Subject: Two-jaw gear puller for our service fitters

Hello,

We supply tools to fitters who repair pumps, gearboxes and farm machines. They need a two-jaw gear puller for drawing gears, pulleys and bearings off shafts on site. We expect to sell 8,000 a year. It should cost no more than €35 to make.

The parts are 40 to 140 mm across, on shafts from 15 mm. The back face of a part can lie 125 mm behind the end of the shaft, and there may be only 15 mm of room behind it. The part should come right off in one go, without packing pieces. The same tool should also pull rings from the inside, in bores of 160 to 200 mm.

Stuck parts need up to 50 kN, from outside or inside, and the tool must not be left bent. Our fitters carry a 22 mm ring spanner about 300 mm long. One person should reach the full pull with no more than 400 N on its end, and the load must stay on when the spanner is let go. Some shafts have centre holes, 5 to 10 mm at the mouth. Others have plain ends. Both must work.

The jaws have to suit any diameter in the range, and stay where they are set while the fitter lifts the tool onto the job, sometimes overhead. For that reason it should weigh no more than 4 kg.

It lives in a damp van among oil and dirt, in a tray 250 by 280 mm and 70 mm deep. It may be stored with its jaws in any position, but we don't want it taken apart to fit.

Please tell us plainly where a target can't be met.

Regards,
Purchasing, workshop tools

**Design reasoning**

**What the job asks**

The brief asks for 50 kN. I size the tool for 60 kN, which is 30 kN on each jaw, and for 150 Nm on the spanner. Neither may be passed. The hard cases are the widest outside setting, an inside pull with the jaws turned outward, and a claw that barely catches the work.

**Keeping two claws square behind the work**

1. **The arms slide on a crossbar; they don't swing.** From 40 to 140 mm work, each claw moves 50 mm. On a pivoted arm 155 mm long that is a swing of 19°, or 9° each way if it is shared. The friction angle of oiled steel is about 7°, so the claws would slip off. Sliding arms stay parallel at any diameter.

2. **The bar is 219 mm long.** The claw's flat starts 16 mm from the arm's axis, so a 140 mm part puts that axis at 86 mm. Half a slider adds 16.5 mm, so 205 mm is the least length. At 219 mm the arm's axis reaches 93 mm and the hook shanks stand 160 mm apart. The tray allows 250 mm.

3. **The rail's ends are open.** For inside pulls the arms slide off and go back on claw outward. No second set of jaws is needed.

4. **The claw faces lie 155 mm below the rail.** With the thread fully engaged, the point can retract to 29 mm below the bar. That leaves 126 mm for the work.

**A bar that is light but stiff**

5. **Each wing is a 23 x 9 mm rail, a 5 mm web and an 11 mm thick bead along the top.** At full spread the bending at the hub is 30 kN x 50 mm = 1.5 kNm. On a section modulus of about 3,000 mm³ that gives 500 MPa. With the claws outward and wide open, the lever is 97 mm and the stress about 970 MPa. A plain 23 mm bar of equal modulus would be 28 mm tall and over 0.3 kg heavier. The beads blend into the hub on a 6 mm radius, because the tension turns a corner there.

**Holding the arms without loading the bolts**

6. **Each hook hangs between two cheeks.** A one-piece arm would need a T-slot cut through a narrow mouth, and could not pinch the rail. A cheek's groove is open to the cutter, which suits the €35. One groove holds both the rail and the hook's head, with 0.15 mm of vertical play. The M6 bolts have 0.6 mm of clearance in their holes, so the lips carry the pull and the bolts only clamp.

7. **The cheeks rock on a pad at their foot.** The face above the pad is relieved by 1 mm, so the bolts draw the cheeks onto the rail's sides. Friction then holds any setting.

8. **The hook's ledges are crowned, R500.** The pull acts some 24 mm inboard of the arm's axis, beyond the slider's 16.5 mm half width, so the arm cocks. The crown spreads the load along the lips and keeps it off their corners.

9. **The claw is 24 mm wide and thins to about 4.5 mm at the corners of its end.** The heel reaches 13 mm below the claw's face, inside the 15 mm of room. The run-out of the rail's ledges, beside the hub, stops the arm's axis 37 mm from the centre, so the claw has to be long to get behind a 40 mm part. Its hollowed end lies close to the shaft.

**Turning 300 mm of spanner into 50 kN**

10. **The screw is M20 x 2.** At friction 0.12 the torque is 50 kN x (1.62 + 0.26 mm) = 94 Nm, for thread and pivot. An M30 x 2 would need about 128 Nm, over the 120 Nm that 400 N gives. An M16 x 2 has a 13.5 mm core, which leaves under 0.2 mm of wall round the 13.2 mm recess for the tip's retaining ring. The lead angle is 2°, far below the friction angle, so the load stays on.

11. **The screw is 195 mm long under its head.** It passes 151 mm below the bar, and the tip adds 29 mm. The point ends 25 mm beyond the claw faces, so work on shafts over 20 mm comes right off. A 211 mm screw would reach 16 mm further, but with the jaws reversed and wide open the tool would then measure 255 x 265 mm, too much for the tray.

12. **A loose tip takes the thrust.** It has a 90° point for centre holes, and a flat nose for plain ends when it is turned round. Point out, the nose pivots on a greased floor inside the screw at a friction radius of 2.2 mm. The point in a 5 mm centre hole has 3.5 mm, so the tip stands still and the screw turns.

13. **The tip stands out 29 mm.** It follows a thin shaft into the bore of the part, where the screw can't go. At 13 mm it would free parts only up to about 8 mm thick. The screw's bore is 33 mm deep, so that one O-ring groove holds the tip either way round. At the deepest setting the hub's thread grips this hollow end, whose thinnest wall carries at most 60 kN / 105 mm² = 570 MPa.

**Making 8,000 a year**

All five made pieces are 42CrMo4.

- **Crossbar:** drop forged, parted in the plane of the wings, with 6° draft. Rail, ledges, thread and counterbore are cut. Hardened to about 42 HRC, zinc plated and baked.
- **Hooks:** drop forged. Milled from bar, a hook of about 0.5 kg would start as a 50 x 24 x 168 mm block of 1.6 kg. Turned half round, the same hook fits the other side, so one die serves both. Head, claw and holes are machined. Hardened to about 46 HRC, plated and baked.
- **Cheeks:** drop forged, and symmetric left to right, so one die makes all four. The groove is milled straight through.
- **Screw:** head upset, thread rolled, tip bore turned. Hardened and blackened.
- **Tip:** turned, hardened and blackened. Its 0.2 mm of play in the bore avoids grinding.
- **Bought:** four M6 x 50 socket screws, four M6 nuts, a tube of molybdenum disulphide paste and one 10 x 1.5 nitrile O-ring, which only keeps the tip from falling out.

**Putting it together**

1. Coat the screw with thread paste and wind it into the hub from above.
2. Fit the O-ring to the tip, grease the nose and push the tip into the screw.
3. On the bench, lay each hook in one cheek, add the second cheek, and start the bolts and nuts.
4. Slide the arms onto the rail from its ends, claws inward, and tighten the bolts to 10 Nm.

**Check against the brief**

- **Parts 40 to 140 mm across, shafts from 15 mm:** met. The gap is 160 mm between the shanks and 153 mm between the cheeks. On a 15 mm shaft the claws reach 12.5 mm behind a 40 mm part.
- **125 mm depth:** met, 126 mm, or just 125 mm with the tip reversed.
- **Off in one go:** met on shafts over 20 mm, where the point passes the claws by 25 mm. Missed on thinner shafts if the part is thicker than about 24 to 29 mm, because the 20 mm screw can't follow the shaft into the bore. A still longer tip would take the depth below 125 mm. Do thicker ones occur?
- **15 mm behind the part:** met, 13 mm.
- **Bores of 160 to 200 mm:** met for size. The claws pass straight in from 145 mm. Smaller bores need the claws tilted in, and below about 115 mm they don't go in.
- **50 kN from outside:** to be tested. With the full flat behind the work I estimate 1,200 MPa in the hook's throat at 60 kN, against a yield of 1,350. The hub is closer to its limit, at about 1,185 of 1,200 MPa. The cheeks' lips carry the whole pull, but their stress and hardness have yet to be worked out. Missed where only the last 3 mm of the claw catches: the limit there is 45 to 50 kN. The hook must be strengthened to hold 60 kN there too, with only 2 mm of room left behind the part.
- **50 kN from inside:** missed. The hub starts to yield locally at about 48 kN in a 160 mm bore, at about 40 kN in a 200 mm bore, and at about 36 kN with the arms at their widest. A heavier hub must cure it, two thirds stronger (60 / 36 kN), at a cost in weight. It may grow across the rail, or taller if the screw gives up as much of its 25 mm beyond the claws, but along the rail only above the cheeks, because the closed arms stop 1 mm from it.
- **400 N on the spanner:** met with an oiled thread, about 315 N. Missed with a dry one, so the screw is coated with a lasting molybdenum disulphide paste, and a tube goes with each tool to renew it. Its friction and its life in dirt are to be tested.
- **Load stays on:** met, 2° lead angle.
- **Centre holes and plain ends:** met for fit, to be tested at full pull. The point will bruise the mouth of a 60° centre hole, and the nose turns on a plain end and marks it. Are such marks allowed? If not, the point must match the hole's 60° and the nose needs a loose pad.
- **Any diameter, and jaws stay set:** met. The rail has no steps, and the clamps resist more than 1 kN against an arm of about 1 kg. Setting them takes a 5 mm key and a 10 mm spanner; do your fitters carry both?
- **4 kg:** met as modelled, about 3.3 kg. To be weighed again with the stronger hub and hooks.
- **Tray:** met with the jaws closed, at 219 x 257 x 57 mm. Not shown with them reversed and wide open: the tool is then 255 x 249 mm, or 249.8 mm with the tip reversed too, and 0.2 mm won't cover the tolerances. The screw's 25 mm head must be about 2 mm lower.
- **Damp, oil and dirt:** to be tested. The blackened screw, tip, bolts and nuts rely on oil, and need a better coating if they rust.
- **€35:** not costed. The shared dies, rolled thread, open grooves and standard fasteners serve it. Quotes must include the shear ring and the stronger hub and hooks.

Two weak spots remain. The floor under the tip's nose bears 1,800 MPa at 60 kN and beds in slightly at the first full pull. Its hardness must be set to prevent that, or the nose's 6.5 mm flat widened, for a little more torque. And nothing limits the load. The full 150 Nm on an oiled thread gives about 80 kN, which is past yield in the hooks. A shear pin in the hexagon can't guard them: at friction 0.10 the pull reaches 60 kN at 97 Nm, but at 0.14 it takes 107 Nm to reach 50 kN. The tip must therefore pass its thrust through a replaceable shear ring that gives way between 50 and 60 kN, whatever the friction. The room for the ring, its scatter and whether its parting sheds the load safely have to be tested.

Open points, not yet in the model that follows:

- **Hold up release:** the thread paste's test in dirt, rust test, cheeks' strength, floor under the nose, screw's head, cost, shear ring, hub and hooks. The last two share the 0.7 kg left.

design.py (build123d, millimetres) builds the pieces and their assembly, and ends with product, the parts list, where each made piece names the folder of its shop programs. Its other words: bodies: what moves as one, the first standing still; joints: a tree, each at 0 in the pose drawn; after: joints that move first; holds_by: the pair that keeps a setting, or hand, or load; stops: copies that meet at the end of a range; order: each copy with the way it comes from, and how far; show: about six seconds of the product at work; stands: false if it is held, hung or bolted down; comes_out: pulls right out; yearly: how many are made in a year; spec: the ratings, loads, sizes and flows of such a product.

FILE: design.py
from math import cos, radians, sin, sqrt, tan

from build123d import *


# The forgings are parted square to y. In crossbar, cheek and hook, z = 0 is the rail's underside.
DRAFT, EDGE_R, CORNER_R, STOCK = 6, 1.5, 2, 1

# Crossbar
BAR_L, WING_SLOPE, WING_END_R = 219, 8.5, 21
HUB_D, WAIST_D, HUB_H, COLLAR_H, COLLAR_R, HUB_SHOULDER, BLEND_R = 39, 36, 44, 13, 3, 2.5, 4
RAIL_H, BAND_TOP, END_CHAMFER = 9, 11.5, 1
BEAD_W, BEAD_START, BEAD_END, BEAD_R, BEAD_BLEND_R = 9, 6, 100, 3, 6
RAIL_W, WEB_T, BAND_W, BEAD_T = 23, 5, 13, 11
RAIL_START, RAIL_CUTTER_D = 17.5, 7.938  # run-out of the rail's milled sides
LEDGE_START, LEDGE_CUTTER_D, LEDGE_R = 23, 11.113, 1.524  # run-out and root of its ledges
MOUTH = 0.7  # countersink at the thread's lower end
NECK_BORE_D, NECK_BORE_L = 20.2, 5  # it takes the screw's neck, so the head lands flat on the hub

# Cheek
CHEEK_TOP, CHEEK_BOTTOM, PLATE_W, CHEEK_R, WAIST_R = 20, -49.5, 30, 3, 40
BULGE_W, BULGE_BOTTOM, BULGE_SAG = 33, -15.5, 4
RIB_X, RIB_Z, RIB_L, RIB_R = 12, 4, 28, 3
BOLT_Z = (-23, -40)
BOLT_D, BOLT_L, BOLT_HOLE = 6, 50, 6.6  # ISO 273 clearance hole for M6
PARTING_Y, PLATE_Y, BULGE_Y = 15, 21, 25.5  # from the arm's middle plane
PAD_TOP, RELIEF = -44.5, 1  # the cheek rocks on a pad at its foot, so the bolts draw it onto the rail
PLAY, SIDE_PLAY = 0.15, 0.1  # one groove spans the rail and the hook's head
LOWER_ROOT_D, UPPER_ROOT_D = 7.938, 6.35  # its flanks run out in half rounds that lie deeper than its floor
RECESS_W, RECESS_Z, RECESS_Y = 23, (-17, -46), 15  # it lightens the plate's inner side

# Hook: the claw points to +x
REACH, HOOK_L, SHOULDER_Z, SHOULDER_R, SHANK_W = 155, 168, -50, 3.5, 26
CLAW_X, CLAW_T, FLAT_X, THROAT_X, THROAT_R = 34.5, 4.5, 16, 7.5, 7
CLAW_CUTTER_D = 15.875  # the claw's flat runs out into the throat on its radius
PANEL_W, PANEL_Z, FLARE_Z = 18, (-48, -87), (-88, -149)
SHANK_T, CLAW_W, PANEL_DEPTH, FLARE_R = 14, 24, 2, 10
HOLLOW_R, HOLLOW_DEPTH = 25, 3  # the claw's end lies close to a shaft
TANG_W, TANG_R = 25, 20
HEAD_W, HEAD_T, HEAD_H = 32, 22, 8.5  # it hangs in the cheeks and cocks against the rail's underside
CORE_T, HEAD_ROOT_D = 8, 7.938  # a round groove in each face forms the head's ledge and its root
CROWN_R = 500  # the ledges are crowned, so the cocked head bears on some 15 mm of each lip, not on its corner
BACK = {  # x and z along the back and heel, at three distances from the parting
    0: [(-15.5, -100), (-14, -133), (-10.5, -153), (-5, -164), (8, -HOOK_L), (22, -164)],
    7: [(-14.5, -100), (-12, -133), (-7.5, -152), (-3, -162), (8, -166), (22, -163)],
    13: [(-13.5, -100), (-8, -133), (-2, -150.5), (1, -158.5), (8.5, -162.5), (22, -161)]}

# Forcing screw: ISO 261 thread M20 x 2, DIN 475 hexagon for a 22 mm spanner
THREAD_D, PITCH, THREAD_CHAMFER = 20, 2, 1.5
HEX_AF, HEX_H, HEX_CHAMFER, SHANK_L = 22, 25, 35, 195
NECK_D, NECK_L, NECK_R = 18.6, 4, 0.8  # the unrolled blank, at the pitch diameter of class 6g
BORE_D, BORE_L, MOUTH_D, LEAD_IN = 12, 33, 13.8, 1.8  # the tip's bore, deep enough for one ring groove to serve both ways round
WELL_D, FLOOR_DEPTH = 9, 39.5  # a 90 degree seat leads to a well whose flat, greased floor takes the thrust

# Pressure tip. Point out, it swivels on the small flat of its nose, which drags less than the point does in a centre hole.
# Nose out, for plain shafts, the point's flank lies in the seat and the nose pivots on the shaft.
TIP_D, TIP_OUT, POINT_FLAT = 11.8, 29, 0.6
NOSE_D, NOSE_L, PIVOT_D = 8.5, 5.5, 6.5
RING_BORE, RING_CORD = 10, 1.5  # O-ring 10 x 1.5: a catch, not a seal
RING_GROOVE_D, RING_GROOVE_W = 9.5, 2  # it sinks into the groove to pass the bore, so that fingers can pull the tip out
CATCH_D, CATCH_RAMP = 13.2, 1.5  # it lies free in a ramped recess, so that air and spare grease pass it

# As set
ARM_X, SCREW_OUT, HEX_TURN = 38.5, 20, -14

RISE = tan(radians(DRAFT))
END_RUN = END_CHAMFER + RAIL_W / 2 * RISE  # at the parting, where the drafted end stands out
GROOVE_Y = (RAIL_W + SIDE_PLAY) / 2
HEAD_Z = (-PLAY / 2, -PLAY / 2 - HEAD_H)
GROOVE_LOW, GROOVE_HIGH = HEAD_Z[1], RAIL_H + PLAY / 2
ROOTS = [  # diameter, and y and z of the centre
    (LOWER_ROOT_D, HEAD_T / 2, GROOVE_LOW + LOWER_ROOT_D / 2), (UPPER_ROOT_D, GROOVE_Y, GROOVE_HIGH - UPPER_ROOT_D / 2)]
THREAD_L = SHANK_L - NECK_L
SEAT_APEX = BORE_L + BORE_D / 2
TIP_L = TIP_OUT + FLOOR_DEPTH
TIP_SHOULDER = TIP_L - NOSE_L - (TIP_D - NOSE_D) / 2
RING_DEPTH = (SEAT_APEX - POINT_FLAT / 2 - TIP_OUT) / 2  # the same with the tip reversed
BORE = [  # radius and depth from the mouth to the well
    (MOUTH_D / 2, 0), (BORE_D / 2, LEAD_IN),
    (BORE_D / 2, RING_DEPTH - RING_CORD / 2 - CATCH_RAMP), (CATCH_D / 2, RING_DEPTH - RING_CORD / 2),
    (CATCH_D / 2, RING_DEPTH + RING_CORD / 2), (BORE_D / 2, RING_DEPTH + RING_CORD / 2 + CATCH_RAMP),
    (BORE_D / 2, BORE_L), (WELL_D / 2, SEAT_APEX - WELL_D / 2)]
SCREW_Z = HOOK_L + HUB_H + SCREW_OUT - SHANK_L
BOTTOM = (Align.CENTER, Align.MIN)


def front_rim(part):
    """The edges round the face that lies furthest toward -y."""
    return part.faces().sort_by(Axis.Y)[0].edges()


def rim(faces):
    """The edges round a patch of faces."""
    edges = [edge for face in faces for edge in face.edges()]
    return ShapeList(edge for edge in edges if edges.count(edge) == 1)


def both_sides(half):
    """A whole outline from the corners of its right half."""
    return [*half, *[(-x, y) for x, y in reversed(half) if x]]


def crossbar_forging():
    slope, end, foot, ridge = radians(WING_SLOPE), BAR_L / 2, -10, HUB_H - 0.5
    hub_r, waist_r, web_y, rail_y = HUB_D / 2, WAIST_D / 2, WEB_T / 2, RAIL_W / 2 + STOCK
    rail_top, collar_z, crown = BAND_TOP + BAND_W / 2 * RISE, HUB_H - COLLAR_H, HUB_H + 2 * HUB_SHOULDER
    under, top = -STOCK - hub_r * RISE, HUB_H + STOCK + waist_r * RISE
    along = Plane((0, 0, HUB_H), x_dir=(cos(slope), 0, -sin(slope)), z_dir=(0, -1, 0))
    along = along.shift_origin(along.from_local_coords(((BEAD_START + BEAD_END) / 2, -BEAD_W / 2)))
    with BuildPart() as bead:
        with BuildSketch(along):
            SlotOverall(BEAD_END - BEAD_START, BEAD_W)
        extrude(amount=BEAD_T / 2, taper=DRAFT)
        fillet(front_rim(bead), BEAD_R)
    with BuildPart() as root:  # the bead's lower side blends into the web
        add(bead.part)
        with BuildSketch(along):
            SlotOverall(BEAD_END - BEAD_START + 2 * EDGE_R, BEAD_W + 2 * EDGE_R)
        extrude(amount=web_y)
        fillet(root.edges(Select.NEW).filter_by(lambda e: e.center().Y < -1), EDGE_R)
        split(bisect_by=Plane(along.origin, z_dir=-along.y_dir))
    with BuildPart() as wings:
        with BuildSketch(Plane.XZ) as outline:
            Polygon(*both_sides([(end, foot), (end, ridge - end * tan(slope)), (0, ridge)]), align=None)
            fillet(outline.vertices().group_by(Axis.Y)[1], WING_END_R)
        extrude(amount=rail_y + 1, taper=DRAFT)
        with BuildSketch(Plane.YZ) as section:  # rail and web
            Polygon(*both_sides([(rail_y, foot), (rail_y, rail_top - rail_y * RISE), (web_y, rail_top - web_y * RISE),
                                 (web_y, HUB_H)]), align=None)
            fillet(section.vertices().filter_by(lambda v: foot < v.Y < HUB_H), CORNER_R)
        extrude(amount=BAR_L, both=True, mode=Mode.INTERSECT)
        front = wings.faces().filter_by(lambda f: abs(f.normal_at().X) < 0.01 and f.bounding_box().max.Y < -1)
        fillet(rim(front).filter_by(lambda e: e.center().Z > foot + 2), EDGE_R)
        add([bead.part, root.part, bead.part.mirror(Plane.YZ), root.part.mirror(Plane.YZ)])
        mirror(about=Plane.XZ)
    with BuildPart() as bar:
        with BuildSketch(Plane.XZ) as collars:
            Polygon((0, foot), (hub_r, foot), (hub_r, RAIL_H - 1), (0, RAIL_H - 1 + hub_r), align=None)
            Polygon((0, collar_z - hub_r), (hub_r, collar_z), (hub_r, HUB_H - HUB_SHOULDER),
                    (hub_r - 4 * HUB_SHOULDER, crown), (0, crown), align=None)
            fillet(collars.vertices().filter_by(lambda v: v.X > waist_r and v.Y > 0), COLLAR_R)
        revolve(axis=Axis.Z)
        split(bisect_by=Plane.XZ)
        add([bead.part, bead.part.mirror(Plane.YZ)])
        fillet(bar.edges(Select.NEW).filter_by(lambda e: e.center().Y < -0.5), BEAD_BLEND_R)  # the beads blend into the upper collar
        mirror(about=Plane.XZ)
        with BuildSketch() as waist:  # it blends into the webs
            Circle(waist_r)
            Rectangle(HUB_D + 2 * BLEND_R, WEB_T)
            fillet(waist.vertices().filter_by(lambda v: abs(v.X) < waist_r and abs(v.Y) > 1), BLEND_R)
        extrude(amount=collar_z + COLLAR_H / 2)
        add(wings.part)
        with BuildSketch(Plane.YZ):  # draft on the stock of the underside and the hub's top
            Polygon(*both_sides([(0, under), (HUB_D, under + HUB_D * RISE), (HUB_D, top - HUB_D * RISE), (0, top)]), align=None)
        extrude(amount=BAR_L, both=True, mode=Mode.INTERSECT)
    return bar.part


def make_crossbar():
    with BuildPart() as ledge:  # the room above one ledge
        with BuildSketch(Plane.XY.offset(RAIL_H)):
            SlotCenterToCenter(BAR_L, LEDGE_CUTTER_D)
        extrude(amount=HUB_H)
        fillet(ledge.faces().sort_by(Axis.Z)[0].edges(), LEDGE_R)
    with BuildPart() as bar:
        add(crossbar_forging())
        split(bisect_by=Plane.XY)
        split(bisect_by=Plane.XY.offset(HUB_H), keep=Keep.BOTTOM)
        with BuildSketch():  # the rail's sides
            with GridLocations(2 * RAIL_START + BAR_L, RAIL_W + RAIL_CUTTER_D, 2, 2):
                SlotCenterToCenter(BAR_L, RAIL_CUTTER_D)
        extrude(amount=BAND_TOP + STOCK, mode=Mode.SUBTRACT)
        with GridLocations(2 * LEDGE_START + BAR_L, BAND_W + LEDGE_CUTTER_D, 2, 2):
            add(ledge.part, mode=Mode.SUBTRACT)
        with BuildSketch(Plane.XZ):  # lead-in for the arms at both ends
            with GridLocations(BAR_L, 0, 2, 1):
                RegularPolygon(END_RUN, 4)
        extrude(amount=RAIL_W, both=True, mode=Mode.SUBTRACT)
        with Locations(-Plane.XY):
            CounterSinkHole(THREAD_D / 2, THREAD_D / 2 + MOUTH, counter_sink_angle=90)
        with Locations((0, 0, HUB_H)):
            Hole(NECK_BORE_D / 2, NECK_BORE_L)
    return bar.part


def cheek_forging():
    parting, side = Plane.XZ.offset(PARTING_Y), BULGE_BOTTOM + BULGE_SAG
    with BuildSketch(parting) as bulge:
        with BuildLine():
            sides = Polyline(both_sides([(BULGE_W / 2, side), (BULGE_W / 2, CHEEK_TOP)]))
            ThreePointArc(sides @ 0, (0, BULGE_BOTTOM), sides @ 1)
        make_face()
        fillet(bulge.vertices(), CHEEK_R)
    with BuildSketch(parting) as plate:  # it widens into the bulge
        Polygon(*both_sides([(PLATE_W / 2, CHEEK_BOTTOM), (PLATE_W / 2, BOLT_Z[0]), (BULGE_W / 2 - 0.2, side + 2 * CHEEK_R)]), align=None)
        fillet(plate.vertices().group_by(Axis.Y)[1], WAIST_R)
        fillet(plate.vertices().group_by(Axis.Y)[0], CHEEK_R)
    with BuildPart() as rib:
        with BuildSketch(Plane.YZ):
            Ellipse(RIB_R, RIB_L / 2)
            split(bisect_by=Plane.YZ)
        revolve(axis=Axis.Z)
    with BuildPart() as recess:
        with BuildSketch(Plane.XZ.offset(SHANK_T / 2 - STOCK)):
            with Locations((0, RECESS_Z[1])):
                RectangleRounded(RECESS_W, RECESS_Z[0] - RECESS_Z[1], 2 * CORNER_R, align=BOTTOM)
        extrude(amount=RECESS_Y - SHANK_T / 2 + STOCK, taper=DRAFT + 2)
        fillet(front_rim(recess), CORNER_R)
    with BuildPart() as cheek:
        for outline, face_y in ((plate, PLATE_Y), (bulge, BULGE_Y)):
            extrude(outline.sketch, amount=face_y - PARTING_Y, dir=(0, -1, 0), taper=DRAFT)
            fillet(front_rim(cheek), EDGE_R)
            extrude(outline.sketch, amount=PARTING_Y - SHANK_T / 2 + STOCK, dir=(0, 1, 0), taper=DRAFT)
        on_plate = cheek.edges().filter_by(GeomType.CIRCLE).filter_by(lambda e: abs(e.center().Y + PLATE_Y) < 0.01)
        fillet(on_plate.sort_by(SortBy.LENGTH)[-1], CORNER_R)  # the bulge's foot
        with Locations(*[(x, 0.5 - BULGE_Y, RIB_Z) for x in (-RIB_X, RIB_X)]):
            add(rib.part)
        add(recess.part, mode=Mode.SUBTRACT)
    return cheek.part


def make_cheek():
    with BuildPart() as cheek:
        add(cheek_forging())
        split(bisect_by=Plane.XZ.offset(SHANK_T / 2))
        with BuildSketch(Plane.YZ):  # relief, groove and roots
            with Locations((0, PAD_TOP)):
                Rectangle(SHANK_T + 2 * RELIEF, CHEEK_TOP - CHEEK_BOTTOM, align=BOTTOM)
            Polygon(*both_sides([(GROOVE_Y, z) for d, y, z in ROOTS]), align=None)
            for d, y, z in ROOTS:
                with Locations((0, z)):
                    SlotCenterToCenter(2 * y, d)
        extrude(amount=BULGE_W, both=True, mode=Mode.SUBTRACT)
        with Locations(*[Plane.XZ.offset(PLATE_Y) * Pos(0, z) for z in BOLT_Z]):
            Hole(BOLT_HOLE / 2)
    return cheek.part


def hook_outline(y):
    """The hook's section at y from the parting; the claw's face and end carry stock."""
    inset = y * RISE
    top, side = SHOULDER_Z - inset, SHANK_W / 2 - inset
    end, face = CLAW_X + 2 * STOCK - inset, -REACH + 2 * STOCK - inset
    with BuildSketch(Plane.XZ.offset(y)) as outline:
        with BuildLine():
            back = Spline((-side, top), *BACK[y], (end, -REACH - CLAW_T - (STOCK - inset) / 2))
            Polyline(back @ 1, (end, face), (THROAT_X - inset, face), (side, top), back @ 0)
        make_face()
        fillet(outline.vertices().sort_by(Axis.Y)[-2:], SHOULDER_R)
        fillet(outline.vertices().sort_by_distance((THROAT_X, face))[0], THROAT_R + inset)
        fillet(outline.vertices().group_by(Axis.X)[-1], CORNER_R)
    return outline.sketch


def hook_forging():
    with BuildPart() as shank:
        loft([hook_outline(y) for y in BACK])
        with BuildSketch(Plane.YZ) as flare:  # the shank widens to the claw
            with BuildLine():
                curve = TangentArc((-SHANK_T / 2, FLARE_Z[0]), (-CLAW_W / 2, FLARE_Z[1]), tangent=(0, -1))
                Polyline(curve @ 1, (-CLAW_W / 2, -2 * HOOK_L), (1, -2 * HOOK_L), (1, 0), (-SHANK_T / 2, 0), curve @ 0)
            make_face()
            fillet(flare.vertices().sort_by_distance(curve @ 1)[0], FLARE_R)
        extrude(amount=2 * CLAW_X, both=True, mode=Mode.INTERSECT)
        fillet(rim(shank.faces().filter_by(lambda f: f.normal_at().Y < -0.9)), EDGE_R)
    with BuildPart() as tang:  # it widens into the head
        with BuildSketch(Plane.XZ) as outline:
            Polygon(*both_sides([(TANG_W / 2 - 0.5, SHOULDER_Z - 2 * SHOULDER_R), (HEAD_W / 2, HEAD_Z[1]), (HEAD_W / 2, 2.5 * STOCK)]),
                    align=None)
            fillet(outline.vertices().group_by(Axis.Y)[1], TANG_R)
            fillet(outline.vertices().group_by(Axis.Y)[-1], 2 * EDGE_R)
        extrude(amount=HEAD_T / 2 + 1, taper=DRAFT)
        with BuildSketch(Plane.YZ) as side:  # a ramp leads from the tang's face up to the head's
            ramp = HEAD_Z[1] - 2 * STOCK
            Polygon((1, -HOOK_L), (1, HEAD_H), (-HEAD_T / 2, HEAD_H), (-HEAD_T / 2, ramp), (-SHANK_T / 2, ramp - (HEAD_T - SHANK_T) / 2),
                    (-SHANK_T / 2, -HOOK_L), align=None)
            fillet(side.vertices().filter_by(lambda v: -HOOK_L < v.Y < 0), 2 * EDGE_R)
        extrude(amount=HEAD_W, both=True, mode=Mode.INTERSECT)
        fillet(rim(tang.faces().filter_by(lambda f: f.normal_at().Y < -0.5)).sort_by(Axis.Z)[1:], EDGE_R)
    with BuildPart() as hook:
        add([shank.part, tang.part])
        with BuildSketch(Plane.XZ.offset(SHANK_T / 2)) as panel:
            with Locations((0, PANEL_Z[1])):
                Rectangle(PANEL_W, PANEL_Z[0] - PANEL_Z[1], align=BOTTOM)
            fillet(panel.vertices().group_by(Axis.Y)[0], PANEL_W / 2 - 0.5)
            fillet(panel.vertices().group_by(Axis.Y)[-1], CORNER_R)
        extrude(amount=-PANEL_DEPTH, taper=30, mode=Mode.SUBTRACT)
        mirror(about=Plane.XZ)
    return hook.part


def make_hook():
    with BuildPart() as hook:
        add(hook_forging())
        split(bisect_by=Plane.XY.offset(HEAD_Z[0]), keep=Keep.BOTTOM)
        with BuildSketch(Plane.YZ):  # the crowned ledges under the head
            with Locations((0, HEAD_Z[1] - HEAD_ROOT_D / 2)), GridLocations(CORE_T + HEAD_T, 0, 2, 1):
                SlotOverall(HEAD_T, HEAD_ROOT_D)
        revolve(axis=Axis((0, 0, HEAD_Z[1] + CROWN_R), (0, 1, 0)), mode=Mode.SUBTRACT)
        with BuildSketch(Plane.XZ):  # the claw's face
            with Locations((FLAT_X + CLAW_X / 2, CLAW_CUTTER_D / 2 - REACH)):
                SlotCenterToCenter(CLAW_X, CLAW_CUTTER_D)
        extrude(amount=CLAW_W, both=True, mode=Mode.SUBTRACT)
        with Locations((CLAW_X - HOLLOW_DEPTH + HOLLOW_R, 0, -REACH)):
            Cylinder(HOLLOW_R, CLAW_W, mode=Mode.SUBTRACT)
        with Locations(*[Plane.XZ.offset(SHANK_T / 2) * Pos(0, z) for z in BOLT_Z]):
            Hole(BOLT_HOLE / 2)
    return hook.part


def hexagon_blank(flats, height):
    """Radius and z round the chamfered round that a hexagon is trimmed from."""
    r, land = flats / sqrt(3) + 0.1, flats / 2 - 0.1
    drop = (r - land) * tan(radians(HEX_CHAMFER))
    return [(0, 0), (land, 0), (r, drop), (r, height - drop), (land, height), (0, height)]


def hexagon(flats, height):
    with BuildPart() as body:
        with BuildSketch(Plane.XZ):
            Polygon(*hexagon_blank(flats, height), align=None)
        revolve(axis=Axis.Z)
        with BuildSketch():
            RegularPolygon(flats / 2, 6, major_radius=False)
        extrude(amount=height, mode=Mode.INTERSECT)
    return body.part


def make_forcing_screw():
    r, neck = THREAD_D / 2, NECK_D / 2
    with BuildPart() as screw:
        with BuildSketch(Plane.XZ):
            Polygon((0, FLOOR_DEPTH), (WELL_D / 2, FLOOR_DEPTH), *reversed(BORE), (r - THREAD_CHAMFER, 0), (r, THREAD_CHAMFER),
                    (r, THREAD_L), (neck, THREAD_L), (neck, SHANK_L), (0, SHANK_L), align=None)
        revolve(axis=Axis.Z)
        with Locations((0, 0, SHANK_L)):
            add(hexagon(HEX_AF, HEX_H))
        fillet(screw.edges().filter_by(GeomType.CIRCLE).sort_by_distance((0, 0, SHANK_L))[0], NECK_R)
    return screw.part


def make_pressure_tip():
    r, nose = TIP_D / 2, NOSE_D / 2
    with BuildPart() as tip:
        with BuildSketch(Plane.XZ) as profile:
            Polygon((0, 0), (POINT_FLAT / 2, 0), (r, r - POINT_FLAT / 2), (r, TIP_SHOULDER), (nose, TIP_L - NOSE_L), (nose, TIP_L),
                    (0, TIP_L), align=None)
            fillet(profile.vertices().sort_by_distance((nose, TIP_L))[0], nose - PIVOT_D / 2)
            with Locations((RING_GROOVE_D / 2, TIP_OUT + RING_DEPTH)):
                Rectangle(r, RING_GROOVE_W, align=(Align.MIN, Align.CENTER), mode=Mode.SUBTRACT)
        revolve(axis=Axis.Z)
    return tip.part


def make_o_ring():
    with BuildPart() as ring:
        Torus((RING_BORE + RING_CORD) / 2, RING_CORD / 2)
    return ring.part

def make_clamp_bolt():
    head_d, head_h, key, socket = 10, 6, 5, 3.3  # ISO 4762 M6
    with BuildPart() as bolt:
        Cylinder(head_d / 2, head_h, align=(Align.CENTER, *BOTTOM))
        Cylinder(BOLT_D / 2, BOLT_L, align=(Align.CENTER, Align.CENTER, Align.MAX))
        ends = bolt.edges().filter_by(GeomType.CIRCLE).sort_by(Axis.Z)
        chamfer([ends[0], ends[-1]], 0.6)
        with BuildSketch(Plane.XY.offset(head_h)):
            RegularPolygon(key / 2, 6, major_radius=False)
        extrude(amount=-socket, mode=Mode.SUBTRACT)
    return bolt.part


def make_nut():
    flats, height = 10, 5.2  # ISO 4032 M6
    with BuildPart() as nut:
        add(hexagon(flats, height))
        Hole(BOLT_D / 2)
    return nut.part

if __name__ == "__main__":
    crossbar, cheek, hook, screw, tip = make_crossbar(), make_cheek(), make_hook(), make_forcing_screw(), make_pressure_tip()
    ring, bolt, nut = make_o_ring(), make_clamp_bolt(), make_nut()
    arms = [Pos(x, 0, HOOK_L) for x in (-ARM_X, ARM_X)]
    assembly = Compound(children=[
        Pos(0, 0, HOOK_L) * crossbar,  # Crossbar-1
        Pos(0, 0, SCREW_Z) * Rot(0, 0, HEX_TURN) * screw,  # Forcing screw-1
        Pos(0, 0, SCREW_Z - TIP_OUT) * tip,  # Pressure tip-1
        Pos(0, 0, SCREW_Z + RING_DEPTH) * ring,  # O-ring-1
        *[arm * Rot(0, 0, turn) * hook for arm, turn in zip(arms, (0, 180))],  # Hook
        *[arm * Rot(0, 0, turn) * cheek for arm in arms for turn in (0, 180)],  # Cheek
        *[arm * Pos(0, PLATE_Y, z) * Rot(-90, 0, 0) * bolt for arm in arms for z in BOLT_Z],  # Clamp bolt
        *[arm * Pos(0, -PLATE_Y, z) * Rot(90, 0, 0) * Rot(0, 0, 30) * nut for arm in arms for z in BOLT_Z],  # Nut
    ])

STEEL = "alloy steel 42CrMo4"
PULL, TORQUE = 60000, 150  # newtons and newton metres, neither to be passed; with an oiled thread the pull comes at 115
TURN = 360 / PITCH  # degrees of the screw for a millimetre
SCREW_BACK, SCREW_ON = (SCREW_OUT - SHANK_L) * TURN, SCREW_OUT * TURN  # right out, and head on the hub
ARM_IN = -1.5  # the cheeks' lips meet the run-out of the ledges, beside the hub
ARM_OUT, ARM_OFF = (BAR_L - BULGE_W) / 2 - ARM_X, (BAR_L + BULGE_W) / 2 - ARM_X  # flush with the rail's end, and off it
GRIP_X = ARM_X - (FLAT_X + CLAW_X - HOLLOW_DEPTH) / 2  # the middle of the claw's flat
ARMS = {"left": (1, -1), "right": (2, 1)}  # the hook's number, and the way outward


def arm_copies(n):
    return [f"Hook-{n}", *[f"{piece}-{k}" for piece in ("Cheek", "Clamp bolt", "Nut") for k in (2 * n - 1, 2 * n)]]


def arm_steps(side, n, way):
    """The arm is bolted up loosely on the bench, then slid onto its end of the rail."""
    hook, front, back, *fasteners = arm_copies(n)
    return [{"group": side, "steps": [
        {"put": [back]},
        {"put": [hook], "from": [0, -1, 0], "travel": 20},
        {"put": [front], "from": [0, -1, 0], "travel": 20},
        {"put": fasteners[:2], "from": [0, 1, 0], "travel": BOLT_L + 5},
        {"put": fasteners[2:], "from": [0, -1, 0], "travel": 15}]},
        {"put": [f"@{side}"], "from": [way, 0, 0], "travel": BAR_L / 2}]


product = {
    "name": "Two-jaw sliding puller",
    "yearly": 8000,
    "pieces": {
        "Crossbar": {"folder": "crossbar", "material": STEEL, "finish": "zinc steel",
                     "threads": [{"male": False, "d": THREAD_D, "pitch": PITCH, "from": [0, 0, 0], "to": [0, 0, HUB_H - NECK_BORE_L]}]},
        "Hook": {"folder": "hook", "material": STEEL, "finish": "zinc steel"},
        "Cheek": {"folder": "cheek", "material": STEEL, "finish": "zinc steel"},
        "Forcing screw": {"folder": "forcing_screw", "material": STEEL, "finish": "blackened steel",
                          "threads": [{"male": True, "d": THREAD_D, "pitch": PITCH, "from": [0, 0, 0], "to": [0, 0, THREAD_L]}]},
        "Pressure tip": {"folder": "pressure_tip", "material": STEEL, "finish": "blackened steel"},
        "O-ring": {"bought": f"ORING {RING_BORE}x{RING_CORD}", "material": "rubber NBR"},
        "Clamp bolt": {"bought": f"ISO4762 M{BOLT_D}x{BOLT_L}", "finish": "blackened steel"},  # class 12.9, drawn to 10 Nm
        "Nut": {"bought": f"ISO4032 M{BOLT_D}", "finish": "blackened steel"}},
    "bodies": {"bar": ["Crossbar-1"], "screw": ["Forcing screw-1"], "tip": ["Pressure tip-1", "O-ring-1"],
               **{f"{side} arm": arm_copies(n) for side, (n, way) in ARMS.items()}},
    "joints": [
        {"name": "screw", "type": "screw", "on": "bar", "moves": "screw", "at": [0, 0, HOOK_L], "axis": [0, 0, -1], "pitch": PITCH,
         "range": [SCREW_BACK, SCREW_ON], "comes_out": True, "after": {"left": 10, "right": 10}},
        # The tip also pulls out past its O-ring, to be turned end for end; only its swivel is a joint
        {"name": "swivel", "type": "hinge", "on": "screw", "moves": "tip", "at": [0, 0, SCREW_Z], "axis": [0, 0, 1]},
        # An arm slides once its two bolts are slackened. Put back claw outward, the claws pass straight through bores from
        # 145 mm, and are tilted into ones from 115; neither the bolts' turn nor the reversal is a joint
        *[{"name": side, "type": "slide", "on": "bar", "moves": f"{side} arm", "at": [way * ARM_X, 0, HOOK_L], "axis": [way, 0, 0],
           "range": [ARM_IN, ARM_OFF], "comes_out": True, "holds_by": [f"Cheek-{2 * n - 1}", "Crossbar-1"]}
          for side, (n, way) in ARMS.items()]],
    "stops": [
        {"joint": "screw", "at": SCREW_ON, "between": ["Forcing screw-1", "Crossbar-1"]},
        *[{"joint": side, "at": ARM_IN, "between": [f"Cheek-{2 * n - 1}", "Crossbar-1"]} for side, (n, way) in ARMS.items()]],
    "order": [
        {"put": ["Crossbar-1"]},
        {"put": ["Forcing screw-1"], "from": [0, 0, 1], "travel": SHANK_L},
        {"group": "tip", "steps": [{"put": ["Pressure tip-1"]}, {"put": ["O-ring-1"], "from": [0, 0, 1], "travel": 36}]},
        {"put": ["@tip"], "from": [0, 0, -1], "travel": 41},
        *[step for side, (n, way) in ARMS.items() for step in arm_steps(side, n, way)]],
    "show": [
        {"move": {"left": ARM_OUT, "right": ARM_OUT}, "seconds": 1},
        {"move": {"screw": -30 * TURN}, "seconds": 1.5},
        {"move": {"left": 25, "right": 25}, "seconds": 1},
        {"move": {"screw": 10 * TURN}, "seconds": 3, "steady": True}],
    "stands": False,  # it is held by hand, then hangs on the work
    "spec": {"size": [220, None, None], "grams": 3000,
             "loads": [*[{"on": f"Hook-{n}", "newtons": PULL / 2, "way": [0, 0, -1], "at": [way * GRIP_X, 0, HOOK_L - REACH]}
                         for n, way in ARMS.values()],
                       {"on": "Pressure tip-1", "newtons": PULL, "way": [0, 0, 1]},
                       {"joint": "screw", "newton_metres": TORQUE}]},
}
